**Hand-over after the visit to the nursery retailer**

They want an indoor rocking horse with a safety rail for their own line, about 10,000 a year. It is for children of one to three. A one-year-old can't hold on reliably, so the rail must close round the waist; an adult lifts the child in from above. At about two, the parent takes the rail off with household tools and the horse stays in use, still with a back, a hand hold and a foot support.

What they asked for:

- **Size:** at most 750 mm long, 300 mm wide and 520 mm high, to fit their display bay.
- **Mass:** at most 4 kg, so that a parent can carry it with one hand.
- **Seat:** top no more than 320 mm above the floor.
- **Rail:** its top edge 120 to 180 mm above the seat all round. The opening must be at least 200 mm wide and 250 mm long.
- **Rider:** up to 25 kg. The seat must carry 500 N without damage. Wherever a child stands, pulls or leans must take 250 N.
- **Sideways:** no tipping on a 15 degree slope, with 25 kg centred 150 mm above the seat.
- **Swing:** 15 to 25 degrees each way, then a definite stop. It must not go over end to end, even with a child of 15 to 25 kg sitting stiffly against the back and let go from the end of the swing.
- **Hand hold and foot support:** 15 to 25 mm thick.
- **Packing:** it ships flat. No loose piece may be thicker than 30 mm, and a parent puts it together with hand tools.

It lives on dry indoor floors, and will be chewed, wiped and dragged about. It is sold under EN 71-1, for children under three.

---

### Where the weight sits

The rider's 25 kg is centred about 440 mm above the floor if the seat is at 288. With a 3 kg horse under it, the common centre is about 410 up. That height governs the sideways stability, the rocking and the end stops.

The load cases are 500 N on the seat and 250 N on the foot support, hand hold, backrest and rail.

### A narrow straddle on a wide track

A toddler needs a narrow seat, but the floor contact must be wide.

| Layout | Result |
|---|---|
| Glued-up body on legs | A 300 x 140 x 100 block is 4.2 litres, about 2.9 kg alone, and doesn't pack flat |
| Two side panels with the seat between | At 140 over the panels it tips at about 9 degrees; at 265 a toddler can't straddle it |
| **Flat seat on three legs, cross boards and two runners** | Seat at most 140 wide, track 265, every piece packs flat |

The third wins. With edges rounded to 2, the runners support the horse 130.5 from the centreline: atan(130.5/410) = 17.7 degrees.

The head, neck and front leg are one 18 mm panel. A separate neck standing on the seat would put 250 N x 125 mm = 31 Nm into a joint at its foot. Two rear legs, 90 apart, steady the seat sideways.

### A calm arc and an early stop

The runner's radius decides how far a lean tilts the horse. All three cases below have the same 680 length and lobes about 7 proud of the arc near the tips.

| Radius | Tilt for a 100 mm lean | Lobe lands at | Loaded centre inside the lobe as it lands |
|---|---|---|---|
| 600 | 28° | 25° | about 170 mm |
| 800 | 14° | 17° | about 215 mm |
| **1050** | 9° | 11.7° | about 250 mm |

The 800 radius would meet the swing target, but the same lean tilts the horse half as far again, and the lobe holds the loaded centre about 35 mm less far inside it. I choose 1050 at the cost of a short swing. In the table it lands at atan(328/992) - acos(1038/1044.8) = 11.7 degrees. Even a 750 long runner with such lobes would reach only about 13.8.

The runners are 740 long, with lobes about 17 proud, because the table's would let a stiff rider go over backward. They land at atan(358/992) - acos(1038/1054.6) = 9.7 degrees. Before release the retailer must agree whether 9.7 degrees will do, since the 800 radius that meets the target would go over sooner.

The hardest case is a rider centred 220 above the seat and 60 ahead of the backrest's foot, let go from the front stop. The rear lobe holds if the common centre would have to climb higher over it than it stood at release, even with nothing lost on the way.

| Runners | Rider | Centre at release | Centre over the rear lobe |
|---|---|---|---|
| 680, lobes 7 proud | 25 kg | 501 | 489: goes over |
| 680, lobes 7 proud | 15 kg | 479 | 474: goes over |
| **740, lobes 17 proud** | 25 kg | 491 | 503: held |
| **740, lobes 17 proud** | 15 kg | 468 | 488: held |

With 25 kg on the 740 runners, the common centre is 468 up and 88 behind the middle. It starts at 1050 - 582 cos 9.7° + 88 sin 9.7° = 491, and would have to reach 12 + √(270² + 410²) = 503.

### Closing the ring round the waist

Arms held only at the backrest would put 250 N x 329 mm = 82 Nm into it at their tips. So the rail's tips are screwed to the ends of the handle, which passes through the head. Backrest, rail, handle, head and seat then form a closed frame.

The rail is 22 high and 16 thick, in two L-shaped halves. A 0.5 gap at the rear seam lets each tip draw up to the handle, and a dowel across the seam shares load between the two rear screws. Four screws release the rail; the handle stays pinned in the head.

Handle and footrest are the same 19 mm beech rod, 238 long. With 250 N on the footrest 100 from its middle, bending at the panel's face is 250 x 91 / 673 = 34 MPa. The bore is harder worked: 6 x 25,000 / (18² x 19) = 24 MPa at its mouths, while beech bears only about 10 MPa across its grain. With the rail off, 250 N on the handle 60 from its middle gives about 15 MPa. Either rod would dent and work loose, so both need a longer bearing, such as a collar on each face of the panel; that isn't in the model yet. A cross screw keeps each rod from turning or sliding.

### Where neck and seat cross

The seat's nose is slotted round the neck, and the neck is notched round the seat. The lip under the seat has about 5.6 x 18 = 101 mm² of contact, so even all 500 N there gives 5 MPa. One long M6 screw draws both prongs against the neck.

Both slots are 0.5 wider than the sheet. The coatings use about half of that, and the screw closes the rest at the seat's slot.

### Joints that a parent can close

With the rail off, 250 N at 110 up the backrest is 27.5 Nm. On a 7.5 lever to its rear edge that is 3.7 kN, or 1.2 kN on each of three fasteners. I estimate that a 4 mm wood screw in a plywood edge pulls out at about 1.3 kN, which leaves no margin. The frame therefore uses M6 bolts in steel barrel nuts, and dowels stop pieces turning about single bolts. Wood screws serve only the rail and the rod locks.

### Pieces for 10,000 a year

Plywood suits flat pieces cut in batches, with no moulds to pay off.

| Piece | Material | Process and what it asks |
|---|---|---|
| Runners, 2 alike | 18 plywood, lacquered | Routed; hollow curves wider than the cutter |
| Cross boards, 2 | 15 plywood, painted | Sawn from moulded strip; one section throughout |
| Head | 18 plywood, painted | Routed with both rod bores in one set-up; bores masked from paint |
| Rear legs, 2 mirrored | 18 plywood, painted | Routed, bored in a jig; flat ends |
| Seat | 15 plywood, lacquered | Routed; relieved slot corners, slanted holes in a jig |
| Backrest | 15 plywood, painted | Sawn with bevelled ends, then routed |
| Rail halves, 2 mirrored | Moulded plywood, painted | Veneers pressed round a form; constant section, gentle bend |
| Handle, footrest | Beech dowel, lacquered | Faced, chamfered, end-drilled, cross-drilled |

Bought parts are twelve M6 x 45 countersunk bolts with locking patches, one M6 x 60 socket screw, thirteen barrel nuts, six 4 x 45 wood screws and fifteen 6 x 30 dowels.

### Putting it together

1. Dowel and bolt the rear legs to the rear board.
2. Bolt the backrest to the seat from below, then the seat to the legs.
3. Push both rods through the head and lock them; bolt the front board under the front leg.
4. Slide the neck into the seat and fit the long screw.
5. Add the runners and tighten on a level floor.
6. Join the rail halves on their dowel, then screw them to the backrest and handle.

### Against the brief

| Target | Verdict |
|---|---|
| 750 x 300 x 520 | Met: 740 x 270 x 470 |
| 4 kg | Met: 4.45 litres x 0.7 + 0.2 kg of steel, about 3.3 kg |
| Seat height 320 | Met: 288 |
| Rail top 120 to 180 above seat | Met: about 135 at the handle, 145 at the back |
| Opening 200 x 250 | Met: 238 x about 284 |
| 500 N on the seat | To be tested; 5 MPa at the neck's lip |
| 250 N where a child stands, pulls or leans | **Missed at the footrest, and at the handle with the rail off**: 24 and 15 MPa on beech that bears about 10, so both bearings must be lengthened; the rest to be tested |
| 15 degree slope | Met: 17.7 degrees |
| Swing 15 to 25 degrees | **Missed: 9.7 degrees** |
| No overturning end to end | To be tested; by the sum, 25 kg centred at 220 is held with 12 mm to spare |
| Holds 15 to 25 thick | Met: 19 |
| Flat, no piece over 30 | Met: 22 at most |
| Hand tools; rail removable | Met: cross and flat screwdrivers and a 5 mm hex key; four screws hold the rail |
| Chewed, wiped, dragged about | Not shown: the paint and lacquer must be specified, then tested for biting, wiping and scuffing |
| EN 71-1 | To be tested |
| 10,000 a year | Not shown: batch routing, sawing and pressing suit it, but cycle times must be added up against the maker's capacity |

Overturning is the gravest risk. The 12 mm to spare rests on where I put the rider's centre: 25 kg centred at 220 and more than about 18 further back could go over. A sample must stay upright with both riders before release; if it doesn't, the lobes must stand prouder, which shortens the swing further.

Another weak spot is the long neck screw's counterbore: 10.5 in a 15 seat leaves walls of 2.25. The screw's flat head doesn't wedge them apart, but if they split in a tightening trial, the seat must be thicker.

design.py (build123d, millimetres) builds the pieces and their assembly, and ends with product, the parts list, where each made piece names the folder of its shop programs. Its other words: bodies: what moves as one, the first standing still; rocks: how it rocks; order: each copy with the way it comes from, and how far; show: about six seconds of the product at work; seat: steadied by a rider; carries: the load of its use; yearly: how many are made in a year; spec: the ratings, loads, sizes and flows of such a product.

FILE: design.py
"""Wooden rocking horse with a safety rail. The horse faces -Y, so its left side is +X."""
from math import acos, atan2, cos, degrees, hypot, radians, sin, sqrt

from build123d import *


PLY = 15  # cross boards, seat and backrest
PANEL = 18  # runners, head and rear legs
EDGE = 2  # radius of the edges that a child touches

# Fasteners: one bolt, one barrel nut and one wood screw serve throughout; only the neck's bolt differs
BOLT, BOLT_LENGTH, BOLT_HEAD, BOLT_RIM = 6, 45, 11, 0.8  # DIN 965 M6, length
BOLT_CLEAR, BOLT_BORE, BOLT_SINK = 6.5, 12, 2  # its hole; diameter and depth of its counterbore
SCREW, SCREW_LENGTH, SCREW_HEAD = 4, 45, 8  # countersunk wood screw, length
SCREW_CLEAR, SCREW_PILOT, SCREW_BORE = 4.5, 3, 8.5
TIP_ROOM = 2  # holes run so far past a screw's tip
NUT, NUT_LENGTH, NUT_FOOT = 10, 12, 5  # M6 barrel nut, with its thread so far from its plain end
NUT_BORE = NUT + 0.5  # lets it be turned in its painted bore
NUT_FROM_TIP = 8  # keeps the bolt's locking patch in the nut
DOWEL, DOWEL_LENGTH, DOWEL_IN_FACE, DOWEL_ROOM = 6, 30, 11, 0.5  # fluted dowels
FACE_HOLE = DOWEL_IN_FACE + DOWEL_ROOM
EDGE_HOLE = DOWEL_LENGTH - DOWEL_IN_FACE + DOWEL_ROOM

# Runners
RUNNER_LENGTH, RUNNER_RADIUS, RUNNER_DEPTH, TRACK = 740, 1050, 54, 265  # the track keeps a rider upright on a 15 degree slope; the length, from going over backward
RUNNER_SINK = 1  # depth of the bolts' counterbores
LOBE_Z, LOBE_BLEND, LOBE_RADIUS, TIP_RADIUS = 46, 60, 12, 36
LOBE_ARM = (RUNNER_LENGTH / 2 - LOBE_RADIUS, RUNNER_RADIUS - LOBE_Z - LOBE_RADIUS)  # from the centre of the arc to that of the lobe
ROCK = degrees(atan2(*LOBE_ARM) - acos((RUNNER_RADIUS - LOBE_RADIUS) / hypot(*LOBE_ARM)))  # tilt at which a lobe lands

# Cross boards
BOARD_LENGTH, BOARD_WIDTH, BOARD_Y, BOARD_TOP = TRACK - 2 * PANEL, 66, 191, 52
BOARD_Z = BOARD_TOP - PLY / 2
BOARD_DOWEL_PITCH = 40
FOOT = 52  # length of each leg's foot

# Seat
SEAT_TOP = 288
SEAT_UNDER = SEAT_TOP - PLY
SEAT_NOSE, SEAT_WAIST, SEAT_TAIL = (40, -121), (71, 55), (67, 181)  # half width, y
SEAT_BOW, SEAT_CORNER = 400, 7
SEAT_BOLT_Y = 142

# Halving joint of seat and neck
JOINT_Y, JOINT_PLAY = -96, 0.5  # both slots are cut to the gauged sheet; paint and lacquer take up half the play
SLOT_MOUTH = 3  # radius that leads the neck in
RELIEF, RELIEF_SET = 2.25, 1.5  # dog-bone radius, and its centre's distance from wall and floor
NECK_SCREW_Y, NECK_BORE = -108, 10.5
NECK_SCREW_LENGTH, NECK_GRIP = 60, 27  # ISO 4762 M6, whose flat head bears so far from the middle

# Head and front leg: tangent arcs through these (y, z), from the heel round to the toe
HEAD_BACK = [(-107, 174), (-86, 348)]
HEAD_OUTLINE = [
    (-176, 461), (-255, 469),  # mane
    (-264, 450), (-256, 435),  # ear
    (-255, 401), (-289, 312),  # brow and face
    (-280, 282), (-251, 265), (-227, 271),  # muzzle
    (-211, 291), (-185, 299), (-169, 277),  # jaw and throat
]
FOOT_DOWEL_PITCH = 24  # a dowel each side of the foot's bolt, so the board fits either way round

# Handle and footrest
ROD, ROD_LENGTH, ROD_CHAMFER = 19, 238, 1
ROD_BORE = ROD + 0.2  # left bare: a push fit for the lacquered rod
FOOTREST_AT = (-157, 142)
# A screw from the back edge bites only in the rod: it pins it, and draws it hard against the bore's wall
HANDLE_LOCK, FOOTREST_LOCK = (45, 20), (-23, 33)  # its slope, and its head's distance from the rod's axis

# Rear legs
LEG_X, LEG_TOP, LEG_KNEE = 45, (76, 160), (109, 165)
LEG_BOLT_Y = 178
LEG_DOWEL_Y = (202, 100)  # foot and top

# Backrest
BACK_Y, BACK_LEAN, BACK_HEIGHT, BACK_FOOT, BACK_TOP = 166.5, 11, 125, 114, 90
BACK_BOLT_PITCH = 28  # three bolts up the backrest's middle plane, with nuts in its rear face

# Rail
RAIL_WIDTH, RAIL_HEIGHT = 16, 22  # a strip of laminated veneers, with the grain round the bend
RAIL_BEND = 81
RAIL_REACH, RAIL_TIP = 329, 10  # back to handle; past the handle
RAIL_X = (ROD_LENGTH + RAIL_WIDTH) / 2  # middle of each arm
RAIL_FALL = 1.5  # degrees, toward the handle
RAIL_GAP, RAIL_CORNER = 0.5, 2.5  # between the halves; radius of their ends' corners
SPLICE_HOLE = DOWEL_LENGTH / 2 + DOWEL_ROOM  # a dowel across the seam makes both screws share a load on one half
RAIL_SCREW_X, HANDLE_SINK = 24, 3
RAIL_SCREW_Y, RAIL_SCREW_SLANT, RAIL_SINK = -1.6, 6, 9  # slanted to stay in the middle of the leaning backrest

LEFT, RIGHT = 1, -1
SIDES = (RIGHT, LEFT)
UP, DOWN, REARWARD = (0, 0, 1), (0, 0, -1), (0, 1, 0)
TO_LEFT, TO_RIGHT = (1, 0, 0), (-1, 0, 0)
FRONT_PLACE, REAR_PLACE = Pos(0, -BOARD_Y, BOARD_Z), Pos(0, BOARD_Y, BOARD_Z)
SEAT_PLACE = Pos(0, 0, SEAT_UNDER)
BACK_PLACE = Location((0, BACK_Y, SEAT_TOP), (-BACK_LEAN, 0, 0))
BACK_FOOT_FACE = Rot(BACK_LEAN, 0, 0)
BACK_TOP_FACE = Location((0, 0, BACK_HEIGHT), (BACK_LEAN + RAIL_FALL, 0, 0))
RAIL_PLACE = BACK_PLACE * BACK_TOP_FACE
HANDLE_AT = tuple((RAIL_PLACE * Pos(0, -RAIL_REACH, RAIL_HEIGHT / 2)).position)[1:]


def facing(at, way, side=None):
    """A place whose Z axis points out of a hole; at a bolt's head, X points out of its barrel nut's bore."""
    return Plane(at, x_dir=side, z_dir=way).location


def within(place, places):
    """The same places, in the coordinates of the piece that stands at place."""
    return [place.inverse() * other for other in places]


def rod_place(at, slope):
    """Z along the rod, X toward the head of its locking screw."""
    return facing((0, *at), TO_LEFT, (0, cos(radians(slope)), sin(radians(slope))))


def nut_mouths(heads, thickness, length=BOLT_LENGTH):
    return [head * Location((thickness / 2, 0, NUT_FROM_TIP - length), (0, 90, 0)) for head in heads]


def nut_depth(thickness):
    return thickness / 2 + NUT_FOOT


BOLT_GRIP = PLY - BOLT_SINK
SCREW_DEPTH = SCREW_LENGTH + TIP_ROOM
HANDLE_PILOT = SCREW_DEPTH - (RAIL_WIDTH - HANDLE_SINK)

# Bolt heads and dowels of the frame; the rear legs' lie in each leg's coordinates
RUNNER_BOLTS = [(y, BOARD_Z) for y in (-BOARD_Y, BOARD_Y)]
RUNNER_HEADS = [facing((PANEL - RUNNER_SINK, y, z), TO_LEFT) for y, z in RUNNER_BOLTS]
RUNNER_DOWELS = [(y + s * BOARD_DOWEL_PITCH / 2, z) for y, z in RUNNER_BOLTS for s in SIDES]
BOARD_END_HEADS = [facing((s * (TRACK / 2 - RUNNER_SINK), 0, 0), (s, 0, 0), DOWN) for s in SIDES]
BOARD_END_DOWELS = [facing((s * BOARD_LENGTH / 2, k * BOARD_DOWEL_PITCH / 2, 0), (s, 0, 0)) for s in SIDES for k in SIDES]
FOOT_HEAD = facing((0, -BOARD_Y, BOARD_TOP - BOLT_GRIP), DOWN, TO_LEFT)  # its nut goes in from the left face
FOOT_DOWELS = [facing((0, s * FOOT_DOWEL_PITCH / 2 - BOARD_Y, BOARD_TOP), DOWN) for s in SIDES]
LEG_HEADS = {s: [facing((0, LEG_BOLT_Y, BOARD_TOP - BOLT_GRIP), DOWN, (-s, 0, 0)),
                 facing((0, SEAT_BOLT_Y, SEAT_UNDER + BOLT_GRIP), UP, (-s, 0, 0))] for s in SIDES}
LEG_DOWELS = [facing((0, LEG_DOWEL_Y[0], BOARD_TOP), DOWN), facing((0, LEG_DOWEL_Y[1], SEAT_UNDER), UP)]
HEEL_HEADS, HIP_HEADS = [[Pos(s * LEG_X, 0, 0) * LEG_HEADS[s][end] for s in SIDES] for end in (0, 1)]

# Holes in each piece's own coordinates
FRONT_BOARD_HOLES = within(FRONT_PLACE, [FOOT_HEAD]), [Pos(0, s * FOOT_DOWEL_PITCH / 2, PLY / 2) for s in SIDES]
REAR_BOARD_HOLES = within(REAR_PLACE, HEEL_HEADS), [Pos(s * LEG_X, LEG_DOWEL_Y[0] - BOARD_Y, PLY / 2) for s in SIDES]
ROD_PLACES = [rod_place(HANDLE_AT, HANDLE_LOCK[0]), rod_place(FOOTREST_AT, FOOTREST_LOCK[0])]
LOCK_HEADS = [place * facing((reach, 0, 0), TO_LEFT) for place, (_, reach) in zip(ROD_PLACES, (HANDLE_LOCK, FOOTREST_LOCK))]
NECK_SCREW_HEAD = facing((-NECK_GRIP, NECK_SCREW_Y, PLY / 2), TO_RIGHT, DOWN)
SEAT_DOWELS = [(s * LEG_X, LEG_DOWEL_Y[1]) for s in SIDES]
RAIL_SCREW_HEADS = {s: Location((s * RAIL_SCREW_X, RAIL_SCREW_Y, 0), (-RAIL_SCREW_SLANT, 0, 0)) * Pos(0, 0, RAIL_HEIGHT - RAIL_SINK) for s in SIDES}
HANDLE_SCREW_HEADS = {s: facing((s * (RAIL_X + RAIL_WIDTH / 2 - HANDLE_SINK), -RAIL_REACH, RAIL_HEIGHT / 2), (s, 0, 0)) for s in SIDES}
RAIL_SEAMS = {s: facing((s * RAIL_GAP / 2, 0, RAIL_HEIGHT / 2), (-s, 0, 0)) for s in SIDES}
BACK_FOOT_HEADS = [facing((k * BACK_BOLT_PITCH, 0, -BOLT_GRIP), DOWN, REARWARD) for k in (-1, 0, 1)]
BACK_TOP_HEADS = [BACK_TOP_FACE * place for place in RAIL_SCREW_HEADS.values()]
BACK_HEADS = [BACK_PLACE * place for place in BACK_FOOT_HEADS]


def bore(places, diameter, depth):
    """Blind holes, from each place inward."""
    with Locations(*places):
        Cylinder(diameter / 2, depth, align=(Align.CENTER, Align.CENTER, Align.MAX), mode=Mode.SUBTRACT)


def countersink(places, diameter, head_bore, depth=PANEL):
    """Clearance holes with a countersink at each place, counterbored where that lies under the face."""
    with Locations(*places):
        CounterSinkHole(diameter / 2, head_bore / 2, depth, counter_sink_angle=90)


def bolt_holes(heads, thickness, length=BOLT_LENGTH):
    """Holes along a panel's middle plane, each crossed by the blind bore of its barrel nut."""
    bore(heads, BOLT_CLEAR, length + TIP_ROOM)
    bore(nut_mouths(heads, thickness, length), NUT_BORE, nut_depth(thickness))


def round_corners(sketch, corners):
    """Rounds a sketch's corners, each given as (x, y, radius)."""
    for x, y, radius in corners:
        fillet(sketch.vertices().sort_by_distance((x, y, 0))[0], radius)


def face_edges(part, axis):
    """The edges of a panel's two broad faces."""
    groups = part.edges().group_by(axis)
    return groups[0] + groups[-1]


def runner_outline():
    end, inner = RUNNER_LENGTH / 2, RUNNER_RADIUS - RUNNER_DEPTH
    blend = sqrt(RUNNER_RADIUS**2 - (RUNNER_RADIUS - LOBE_Z) ** 2)
    top = RUNNER_RADIUS - sqrt(inner**2 - end**2)
    with BuildSketch() as outline:
        with BuildLine():
            ThreePointArc((-blend, LOBE_Z), (0, 0), (blend, LOBE_Z))
            ThreePointArc((-end, top), (0, RUNNER_DEPTH), (end, top))
            for s in SIDES:
                Polyline((s * blend, LOBE_Z), (s * end, LOBE_Z), (s * end, top))
        make_face()
        for s in SIDES:
            round_corners(outline, [(s * blend, LOBE_Z, LOBE_BLEND), (s * end, LOBE_Z, LOBE_RADIUS), (s * end, top, TIP_RADIUS)])
    return outline.sketch


def make_runner():
    """Inner face at x = 0; the same piece serves both sides."""
    with BuildPart() as runner:
        with BuildSketch(Plane.YZ):
            add(runner_outline())
        extrude(amount=PANEL, dir=TO_LEFT)
        fillet(face_edges(runner, Axis.X), EDGE)
        countersink(RUNNER_HEADS, BOLT_CLEAR, BOLT_BORE)
        bore([facing((0, y, z), TO_RIGHT) for y, z in RUNNER_DOWELS], DOWEL, FACE_HOLE)
    return runner.part


def cross_board(heads, dowels):
    """A slat with fully rounded edges; each end takes two dowels and a bolt, whose nut goes in from below"""
    with BuildPart() as board:
        with BuildSketch(Plane.YZ):
            SlotOverall(BOARD_WIDTH, PLY)
        extrude(amount=BOARD_LENGTH / 2, both=True)
        bolt_holes(BOARD_END_HEADS, PLY)
        bore(BOARD_END_DOWELS, DOWEL, EDGE_HOLE)
        countersink(heads, BOLT_CLEAR, BOLT_BORE)
        bore(dowels, DOWEL, FACE_HOLE)
    return board.part


def make_front_board():
    return cross_board(*FRONT_BOARD_HOLES)


def make_rear_board():
    return cross_board(*REAR_BOARD_HOLES)


def head_outline():
    heel, toe = (-BOARD_Y + FOOT / 2, BOARD_TOP), (-BOARD_Y - FOOT / 2, BOARD_TOP)
    with BuildSketch() as outline:
        with BuildLine():
            arc = ThreePointArc(heel, *HEAD_BACK)
            for point in [*HEAD_OUTLINE, toe]:
                arc = TangentArc(arc @ 1, point, tangent=arc % 1)
            Line(toe, heel)
        make_face()
    return outline.sketch


def halving(width, length):
    """A slot from its floor at x = 0 to a rounded mouth at x = length, with dog-bones in the floor's corners."""
    with BuildSketch() as slot:
        Rectangle(length, width, align=(Align.MIN, Align.CENTER))
        with Locations((length, 0)):
            Rectangle(SLOT_MOUTH, width + 4 * SLOT_MOUTH, align=(Align.MIN, Align.CENTER))
        round_corners(slot, [(length, s * width / 2, SLOT_MOUTH) for s in SIDES])
        with Locations(*[(RELIEF_SET, s * (width / 2 - RELIEF_SET)) for s in SIDES]):
            Circle(RELIEF)
    return slot.sketch


# Place, width and length of the notch in the neck, whose lower lip carries the seat, and of the slot in the seat's nose
NECK_NOTCH = Pos(JOINT_Y, SEAT_UNDER + (PLY + JOINT_PLAY) / 2), PLY + JOINT_PLAY, PLY
SEAT_SLOT = Location((0, JOINT_Y), -90), PANEL + JOINT_PLAY, JOINT_Y - SEAT_NOSE[1]


def make_head():
    with BuildPart() as head:
        with BuildSketch(Plane.YZ):
            add(head_outline())
        extrude(amount=PANEL / 2, both=True)
        fillet([e for e in face_edges(head, Axis.X) if e.geom_type == GeomType.CIRCLE], EDGE)
        with BuildSketch(Plane.YZ):
            add(NECK_NOTCH[0] * halving(*NECK_NOTCH[1:]))
            with Locations(HANDLE_AT, FOOTREST_AT):
                Circle(ROD_BORE / 2)
            with Locations((NECK_SCREW_Y, SEAT_UNDER + PLY / 2)):
                Circle(BOLT_CLEAR / 2)
        extrude(amount=PANEL, both=True, mode=Mode.SUBTRACT)
        countersink(LOCK_HEADS, SCREW_CLEAR, SCREW_BORE, SCREW_DEPTH)
        bolt_holes([FOOT_HEAD], PANEL)
        bore(FOOT_DOWELS, DOWEL, EDGE_HOLE)
    return head.part


def leg_outline():
    toe, heel = (BOARD_Y - FOOT / 2, BOARD_TOP), (BOARD_Y + FOOT / 2, BOARD_TOP)
    front, back = [(y, SEAT_UNDER) for y in LEG_TOP]
    with BuildSketch() as outline:
        with BuildLine():
            Polyline(toe, heel, back, front)
            ThreePointArc(front, LEG_KNEE, toe)
        make_face()
    return outline.sketch


def rear_leg(side):
    """Each end takes a dowel and a bolt; the barrel nuts go in from the inner face."""
    with BuildPart() as leg:
        with BuildSketch(Plane.YZ):
            add(leg_outline())
        extrude(amount=PANEL / 2, both=True)
        fillet(face_edges(leg, Axis.X).filter_by(Axis.Y, reverse=True), EDGE)
        bolt_holes(LEG_HEADS[side], PANEL)
        bore(LEG_DOWELS, DOWEL, EDGE_HOLE)
    return leg.part


def make_left_leg():
    return rear_leg(LEFT)


def make_right_leg():
    return rear_leg(RIGHT)


def seat_outline():
    half = [(*SEAT_NOSE, SEAT_CORNER), (*SEAT_WAIST, SEAT_BOW), (*SEAT_TAIL, SEAT_CORNER)]
    corners = half + [(-x, y, radius) for x, y, radius in reversed(half)]
    with BuildSketch() as outline:
        Polygon(*[corner[:2] for corner in corners], align=None)
        round_corners(outline, corners)
    return outline.sketch


def make_seat():
    """Underside at z = 0. The neck's bolt passes clear through to a nut under the left prong, and draws both prongs up."""
    with BuildPart() as seat:
        with BuildSketch():
            add(seat_outline())
        extrude(amount=PLY)
        fillet(face_edges(seat, Axis.Z), EDGE)
        with BuildSketch():
            add(SEAT_SLOT[0] * halving(*SEAT_SLOT[1:]))
        extrude(amount=PLY, mode=Mode.SUBTRACT)
        countersink(within(SEAT_PLACE, HIP_HEADS + BACK_HEADS), BOLT_CLEAR, BOLT_BORE)
        bore([facing((x, y, 0), DOWN) for x, y in SEAT_DOWELS], DOWEL, FACE_HOLE)
        with Locations(NECK_SCREW_HEAD):
            Cylinder(NECK_BORE / 2, NECK_GRIP, align=(Align.CENTER, Align.CENTER, Align.MIN), mode=Mode.SUBTRACT)
        bolt_holes([NECK_SCREW_HEAD], PLY, NECK_SCREW_LENGTH)
    return seat.part


def backrest_outline():
    """Runs past both ends, which are bevelled."""
    taper = (BACK_FOOT - BACK_TOP) / 2 / BACK_HEIGHT
    half = [(BACK_FOOT / 2 - taper * z, z) for z in (-EDGE, BACK_HEIGHT + EDGE)]
    with BuildSketch() as outline:
        Polygon(*half, *[(-x, z) for x, z in reversed(half)], align=None)
    return outline.sketch


def make_backrest():
    """Upright along Z, from the middle of its foot."""
    with BuildPart() as backrest:
        with BuildSketch(Plane.XZ):
            add(backrest_outline())
        extrude(amount=PLY / 2, both=True)
        fillet(face_edges(backrest, Axis.Y).filter_by(Axis.X, reverse=True), EDGE)
        split(bisect_by=Plane(BACK_FOOT_FACE), keep=Keep.TOP)
        split(bisect_by=Plane(BACK_TOP_FACE), keep=Keep.BOTTOM)
        bolt_holes(BACK_FOOT_HEADS, PLY)
        bore(BACK_TOP_HEADS, SCREW_PILOT, SCREW_DEPTH)
    return backrest.part


def rail_outline(side):
    """The back runs along X on y = 0, and the arm forward from it."""
    half, seam, tip = RAIL_WIDTH / 2, RAIL_GAP / 2, -RAIL_REACH - RAIL_TIP
    corners = [(seam, half, RAIL_CORNER), (seam, -half, RAIL_CORNER), (RAIL_X - half, -half, RAIL_BEND - half),
               (RAIL_X - half, tip, RAIL_CORNER), (RAIL_X + half, tip, RAIL_CORNER), (RAIL_X + half, half, RAIL_BEND + half)]
    corners = [(side * x, y, radius) for x, y, radius in corners[::side]]
    with BuildSketch() as outline:
        Polygon(*[corner[:2] for corner in corners], align=None)
        round_corners(outline, corners)
    return outline.sketch


def rail(side):
    with BuildPart() as half:
        with BuildSketch():
            add(rail_outline(side))
        extrude(amount=RAIL_HEIGHT)
        fillet(face_edges(half, Axis.Z), EDGE)
        countersink([RAIL_SCREW_HEADS[side], HANDLE_SCREW_HEADS[side]], SCREW_CLEAR, SCREW_BORE)
        bore([RAIL_SEAMS[side]], DOWEL, SPLICE_HOLE)
    return half.part


def make_left_rail():
    return rail(LEFT)


def make_right_rail():
    return rail(RIGHT)


def make_rod():
    """Handle and footrest are alike: a dowel with a pilot hole in each end, and one across its middle that centres it"""
    with BuildPart() as rod:
        Cylinder(ROD / 2, ROD_LENGTH)
        chamfer(rod.edges().filter_by(GeomType.CIRCLE), ROD_CHAMFER)
        bore([facing((0, 0, s * ROD_LENGTH / 2), (0, 0, s)) for s in SIDES], SCREW_PILOT, HANDLE_PILOT)
        Cylinder(SCREW_PILOT / 2, ROD_BORE, rotation=(0, 90, 0), mode=Mode.SUBTRACT)
    return rod.part


def make_screw(d, length, head, point, rim=0):
    """A bought countersunk screw with a cross recess; its cone ends at z = 0, and point is the length of its tapered tip."""
    tip, end = 0.04 * d if point > d else d / 2 - point, rim - length
    with BuildPart() as screw:
        with BuildSketch(Plane.XZ):
            Polygon((0, 0), (0, end), (tip, end), (d / 2, end + point), (d / 2, (d - head) / 2), (head / 2, 0), align=None)
        revolve(axis=Axis.Z)
        if rim:
            extrude(screw.faces().sort_by(Axis.Z)[-1], rim, dir=UP)
        with BuildSketch(Plane.XZ):
            Polygon((-d / 2, rim), (0, rim - d / 2), (d / 2, rim), align=None)
        wing = extrude(amount=d / 10, both=True, mode=Mode.SUBTRACT)
        add(wing, rotation=(0, 0, 90), mode=Mode.SUBTRACT)
    return screw.part


def make_neck_screw():
    """Bought; a socket cap screw whose head bears at z = 0."""
    head, key = 10, 5
    with BuildPart() as screw:
        Cylinder(head / 2, BOLT, align=(Align.CENTER, Align.CENTER, Align.MIN))
        Cylinder(BOLT / 2, NECK_SCREW_LENGTH, align=(Align.CENTER, Align.CENTER, Align.MAX))
        chamfer(face_edges(screw, Axis.Z), 0.6)
        with BuildSketch(Plane.XY.offset(BOLT)):
            RegularPolygon(key / 2, 6, major_radius=False)
        extrude(amount=-3.3, mode=Mode.SUBTRACT)
    return screw.part


def make_barrel_nut():
    """Bought; lies along X with its slot toward +X and its thread along Z."""
    with BuildPart() as nut:
        with BuildSketch(Plane.YZ.offset(-NUT_FOOT)):
            Circle(NUT / 2)
        extrude(amount=NUT_LENGTH)
        Hole(BOLT / 2)
        with Locations((NUT_LENGTH - NUT_FOOT, 0, 0)):
            Box(3, 1.2, NUT, mode=Mode.SUBTRACT)
    return nut.part

def make_dowel():
    """Bought; z = 0 lies in the joint and its long end is +Z."""
    with BuildPart() as dowel:
        with BuildSketch(Plane.XY.offset(-DOWEL_IN_FACE)):
            Circle(DOWEL / 2)
        extrude(amount=DOWEL_LENGTH)
        chamfer(dowel.edges().filter_by(GeomType.CIRCLE), 0.8)
    return dowel.part

if __name__ == "__main__":
    runner, rod, nut, dowel = make_runner(), make_rod(), make_barrel_nut(), make_dowel()
    screw = make_screw(SCREW, SCREW_LENGTH, SCREW_HEAD, 1.2 * SCREW)
    bolt = make_screw(BOLT, BOLT_LENGTH, BOLT_HEAD, 0.6, BOLT_RIM)
    screw_seated, bolt_seated = Pos(0, 0, (SCREW_HEAD - SCREW_BORE) / 2), Pos(0, 0, (BOLT_HEAD - BOLT_BORE) / 2)
    drawn_up = Pos(0, 0, NUT_FROM_TIP + (NUT_BORE - NUT) / 2)
    board_heads = [board * head for head in BOARD_END_HEADS for board in (FRONT_PLACE, REAR_PLACE)]
    bolt_heads = [*HEEL_HEADS, *HIP_HEADS, FOOT_HEAD, *BACK_HEADS, *board_heads]
    assembly = Compound(children=[
        Location((-BOARD_LENGTH / 2, 0, 0), (0, 0, 180)) * runner,  # Runner-1
        Location((BOARD_LENGTH / 2, 0, 0)) * runner,  # Runner-2
        FRONT_PLACE * make_front_board(),  # Front board-1
        REAR_PLACE * make_rear_board(),  # Rear board-1
        Location() * make_head(),  # Head-1
        Location((LEG_X, 0, 0)) * make_left_leg(),  # Left leg-1
        Location((-LEG_X, 0, 0)) * make_right_leg(),  # Right leg-1
        SEAT_PLACE * make_seat(),  # Seat-1
        BACK_PLACE * make_backrest(),  # Backrest-1
        RAIL_PLACE * make_left_rail(),  # Left rail-1
        RAIL_PLACE * make_right_rail(),  # Right rail-1
        ROD_PLACES[0] * rod,  # Handle-1
        ROD_PLACES[1] * rod,  # Footrest-1
        *[place * bolt_seated * bolt for place in board_heads],  # Runner screw
        FOOT_HEAD * bolt_seated * bolt,  # Foot screw-1
        SEAT_PLACE * NECK_SCREW_HEAD * make_neck_screw(),  # Neck screw-1
        *[place * bolt_seated * bolt for place in BACK_HEADS],  # Backrest screw
        *[RAIL_PLACE * RAIL_SCREW_HEADS[s] * screw_seated * screw for s in SIDES],  # Rail screw
        *[RAIL_PLACE * HANDLE_SCREW_HEADS[s] * screw_seated * screw for s in SIDES],  # Handle screw
        *[place * screw_seated * screw for place in LOCK_HEADS],  # Locking screw
        *[place * bolt_seated * bolt for place in HEEL_HEADS + HIP_HEADS],  # Leg bolt
        *[place * Pos(0, 0, -BOLT_LENGTH) * drawn_up * nut for place in bolt_heads],  # Barrel nut
        SEAT_PLACE * NECK_SCREW_HEAD * Pos(0, 0, -NECK_SCREW_LENGTH) * drawn_up * nut,  # Barrel nut-13
        *[Location((s * LEG_X, LEG_DOWEL_Y[0], BOARD_TOP)) * dowel for s in SIDES],  # Dowel
        *[facing((x, y, SEAT_UNDER), DOWN) * dowel for x, y in SEAT_DOWELS],  # Dowel
        *[facing((s * BOARD_LENGTH / 2, y, z), (-s, 0, 0)) * dowel for s in SIDES for y, z in RUNNER_DOWELS],  # Dowel
        *[Pos(place.position) * dowel for place in FOOT_DOWELS],  # Dowel
        RAIL_PLACE * facing((DOWEL_IN_FACE - DOWEL_LENGTH / 2, 0, RAIL_HEIGHT / 2), TO_LEFT) * dowel,  # Dowel-15
    ])


def put(name, numbers, way, travel):
    return {"put": [f"{name}-{n}" for n in numbers], "from": way, "travel": travel}


WHITE = {"material": "plywood", "finish": "white paint"}
CLEAR = {"material": "plywood", "finish": "beech"}  # clear lacquer on pale face veneer
STAINED = {"material": "beech", "finish": "cherry"}  # beech under a cherry-tinted lacquer
ZINC = {"material": "steel", "finish": "zinc steel"}
FRAME_BOLT = {"bought": f"countersunk cross-recess screw DIN 965 M{BOLT}x{BOLT_LENGTH} with locking patch", **ZINC, "grams": 9,
              "threads": [{"male": True, "d": BOLT, "pitch": 1, "from": [0, 0, (BOLT - BOLT_HEAD) / 2], "to": [0, 0, BOLT_RIM - BOLT_LENGTH]}]}
WOOD_SCREW = {"bought": f"WOOD {SCREW}x{SCREW_LENGTH}"}
RAIL_UP, RAIL_SCREW_UP, BACK_DOWN, BACK_REAR, HANDLE_LOCK_OUT, FOOTREST_LOCK_OUT = [
    (0, sin(radians(lean)), cos(radians(lean)))
    for lean in (-RAIL_FALL, RAIL_SCREW_SLANT - RAIL_FALL, BACK_LEAN + 180, BACK_LEAN + 90, 90 - HANDLE_LOCK[0], 90 - FOOTREST_LOCK[0])]
RIDER = 250  # newtons: a child of 25 kg

product = {
    "name": "Rocking horse with safety rail",
    "yearly": 10000,
    "pieces": {
        "Runner": {"folder": "runner", **CLEAR},
        "Front board": {"folder": "front_board", **WHITE},
        "Rear board": {"folder": "rear_board", **WHITE},
        "Head": {"folder": "head", **WHITE},
        "Left leg": {"folder": "left_leg", **WHITE},
        "Right leg": {"folder": "right_leg", **WHITE},
        "Seat": {"folder": "seat", **CLEAR},
        "Backrest": {"folder": "backrest", **WHITE},
        "Left rail": {"folder": "left_rail", **WHITE},
        "Right rail": {"folder": "right_rail", **WHITE},
        "Handle": {"folder": "rod", **STAINED},
        "Footrest": {"folder": "rod", **STAINED},
        "Runner screw": FRAME_BOLT,
        "Foot screw": FRAME_BOLT,
        "Backrest screw": FRAME_BOLT,
        "Leg bolt": FRAME_BOLT,
        "Neck screw": {"bought": f"ISO4762 M{BOLT}x{NECK_SCREW_LENGTH}", **ZINC},
        "Rail screw": WOOD_SCREW,
        "Handle screw": WOOD_SCREW,
        "Locking screw": WOOD_SCREW,
        "Barrel nut": {"bought": f"barrel nut M{BOLT}, {NUT} x {NUT_LENGTH}, off-centre thread", **ZINC, "grams": 5,
                       "threads": [{"male": False, "d": BOLT, "pitch": 1, "from": [0, 0, -NUT / 2], "to": [0, 0, NUT / 2]}]},
        "Dowel": {"bought": f"fluted beech dowel {DOWEL} x {DOWEL_LENGTH}", "material": "beech", "finish": "beech", "grams": 0.6},  # a dry push fit on its flutes, drawn plain
    },
    "bodies": {"horse": ["Runner-1"]},
    "rocks": {"axis": [1, 0, 0], "centre": [0, 0, RUNNER_RADIUS], "range": [-ROCK, ROCK]},
    "order": [
        {"put": ["Rear board-1"]},
        put("Dowel", (1, 2), UP, 20),
        {"group": "right leg", "steps": [{"put": ["Right leg-1"]}, put("Barrel nut", (1, 3), TO_LEFT, 20)]},
        {"put": ["@right leg"], "from": UP, "travel": 30},
        put("Leg bolt", (1,), DOWN, 50),
        {"group": "left leg", "steps": [{"put": ["Left leg-1"]}, put("Barrel nut", (2, 4), TO_RIGHT, 20)]},
        {"put": ["@left leg"], "from": UP, "travel": 30},
        put("Leg bolt", (2,), DOWN, 50),
        put("Dowel", (3, 4), UP, 25),
        {"group": "seat", "steps": [
            {"put": ["Seat-1"]},
            put("Backrest", (1,), UP, 20),
            put("Barrel nut", (6, 7, 8), BACK_REAR, 20),
            put("Backrest screw", (1, 2, 3), BACK_DOWN, 50)]},
        {"put": ["@seat"], "from": UP, "travel": 30},
        put("Leg bolt", (3, 4), UP, 50),
        {"group": "head", "steps": [
            {"put": ["Head-1"]},
            {"put": ["Handle-1", "Footrest-1"], "from": TO_RIGHT, "travel": 135},
            put("Locking screw", (1,), HANDLE_LOCK_OUT, 50),
            put("Locking screw", (2,), FOOTREST_LOCK_OUT, 50),
            put("Dowel", (13, 14), DOWN, 25),
            put("Front board", (1,), DOWN, 20),
            put("Barrel nut", (5,), TO_LEFT, 20),
            put("Foot screw", (1,), DOWN, 50)]},
        {"put": ["@head"], "from": [0, -1, 0], "travel": 50},
        put("Barrel nut", (13,), DOWN, 20),
        put("Neck screw", (1,), TO_RIGHT, 80),
        put("Dowel", range(5, 9), TO_RIGHT, 25),
        put("Dowel", range(9, 13), TO_LEFT, 25),
        put("Runner", (1,), TO_RIGHT, 25),
        put("Barrel nut", (9, 10), DOWN, 20),
        put("Runner screw", (1, 2), TO_RIGHT, 50),
        put("Runner", (2,), TO_LEFT, 25),
        put("Barrel nut", (11, 12), DOWN, 20),
        put("Runner screw", (3, 4), TO_LEFT, 50),
        {"group": "rail", "steps": [{"put": ["Right rail-1"]}, put("Dowel", (15,), TO_LEFT, 20), put("Left rail", (1,), TO_LEFT, 20)]},
        {"put": ["@rail"], "from": RAIL_UP, "travel": 40},
        put("Rail screw", (1, 2), RAIL_SCREW_UP, 60),
        put("Handle screw", (1,), TO_RIGHT, 50),
        put("Handle screw", (2,), TO_LEFT, 50),
    ],
    "show": [{"move": {"rock": tilt}, "seconds": seconds} for tilt, seconds in ((9, 0.8), (-9, 1.3), (7, 1.3), (-5, 1.3), (0, 1))],
    "seat": "Seat-1",
    "carries": [{"on": ["Seat-1"], "newtons": 2 * RIDER}],
    "spec": {"size": [RUNNER_LENGTH, 2 * RAIL_X + RAIL_WIDTH, 470], "loads": [
        {"on": "Footrest-1", "newtons": RIDER, "way": DOWN, "at": [ROD - ROD_LENGTH / 2, *FOOTREST_AT]},
        {"on": "Handle-1", "newtons": RIDER, "way": [0, 1, 0], "at": [-ROD_LENGTH / 4, *HANDLE_AT]},
        {"on": "Backrest-1", "newtons": RIDER, "way": [0, 1, 0], "at": (BACK_PLACE * Pos(0, -PLY / 2, BACK_HEIGHT - PLY)).position},
        {"on": "Right rail-1", "newtons": RIDER, "way": DOWN, "at": (RAIL_PLACE * Pos(-RAIL_X, -RAIL_BEND, RAIL_HEIGHT)).position},
    ]},
}
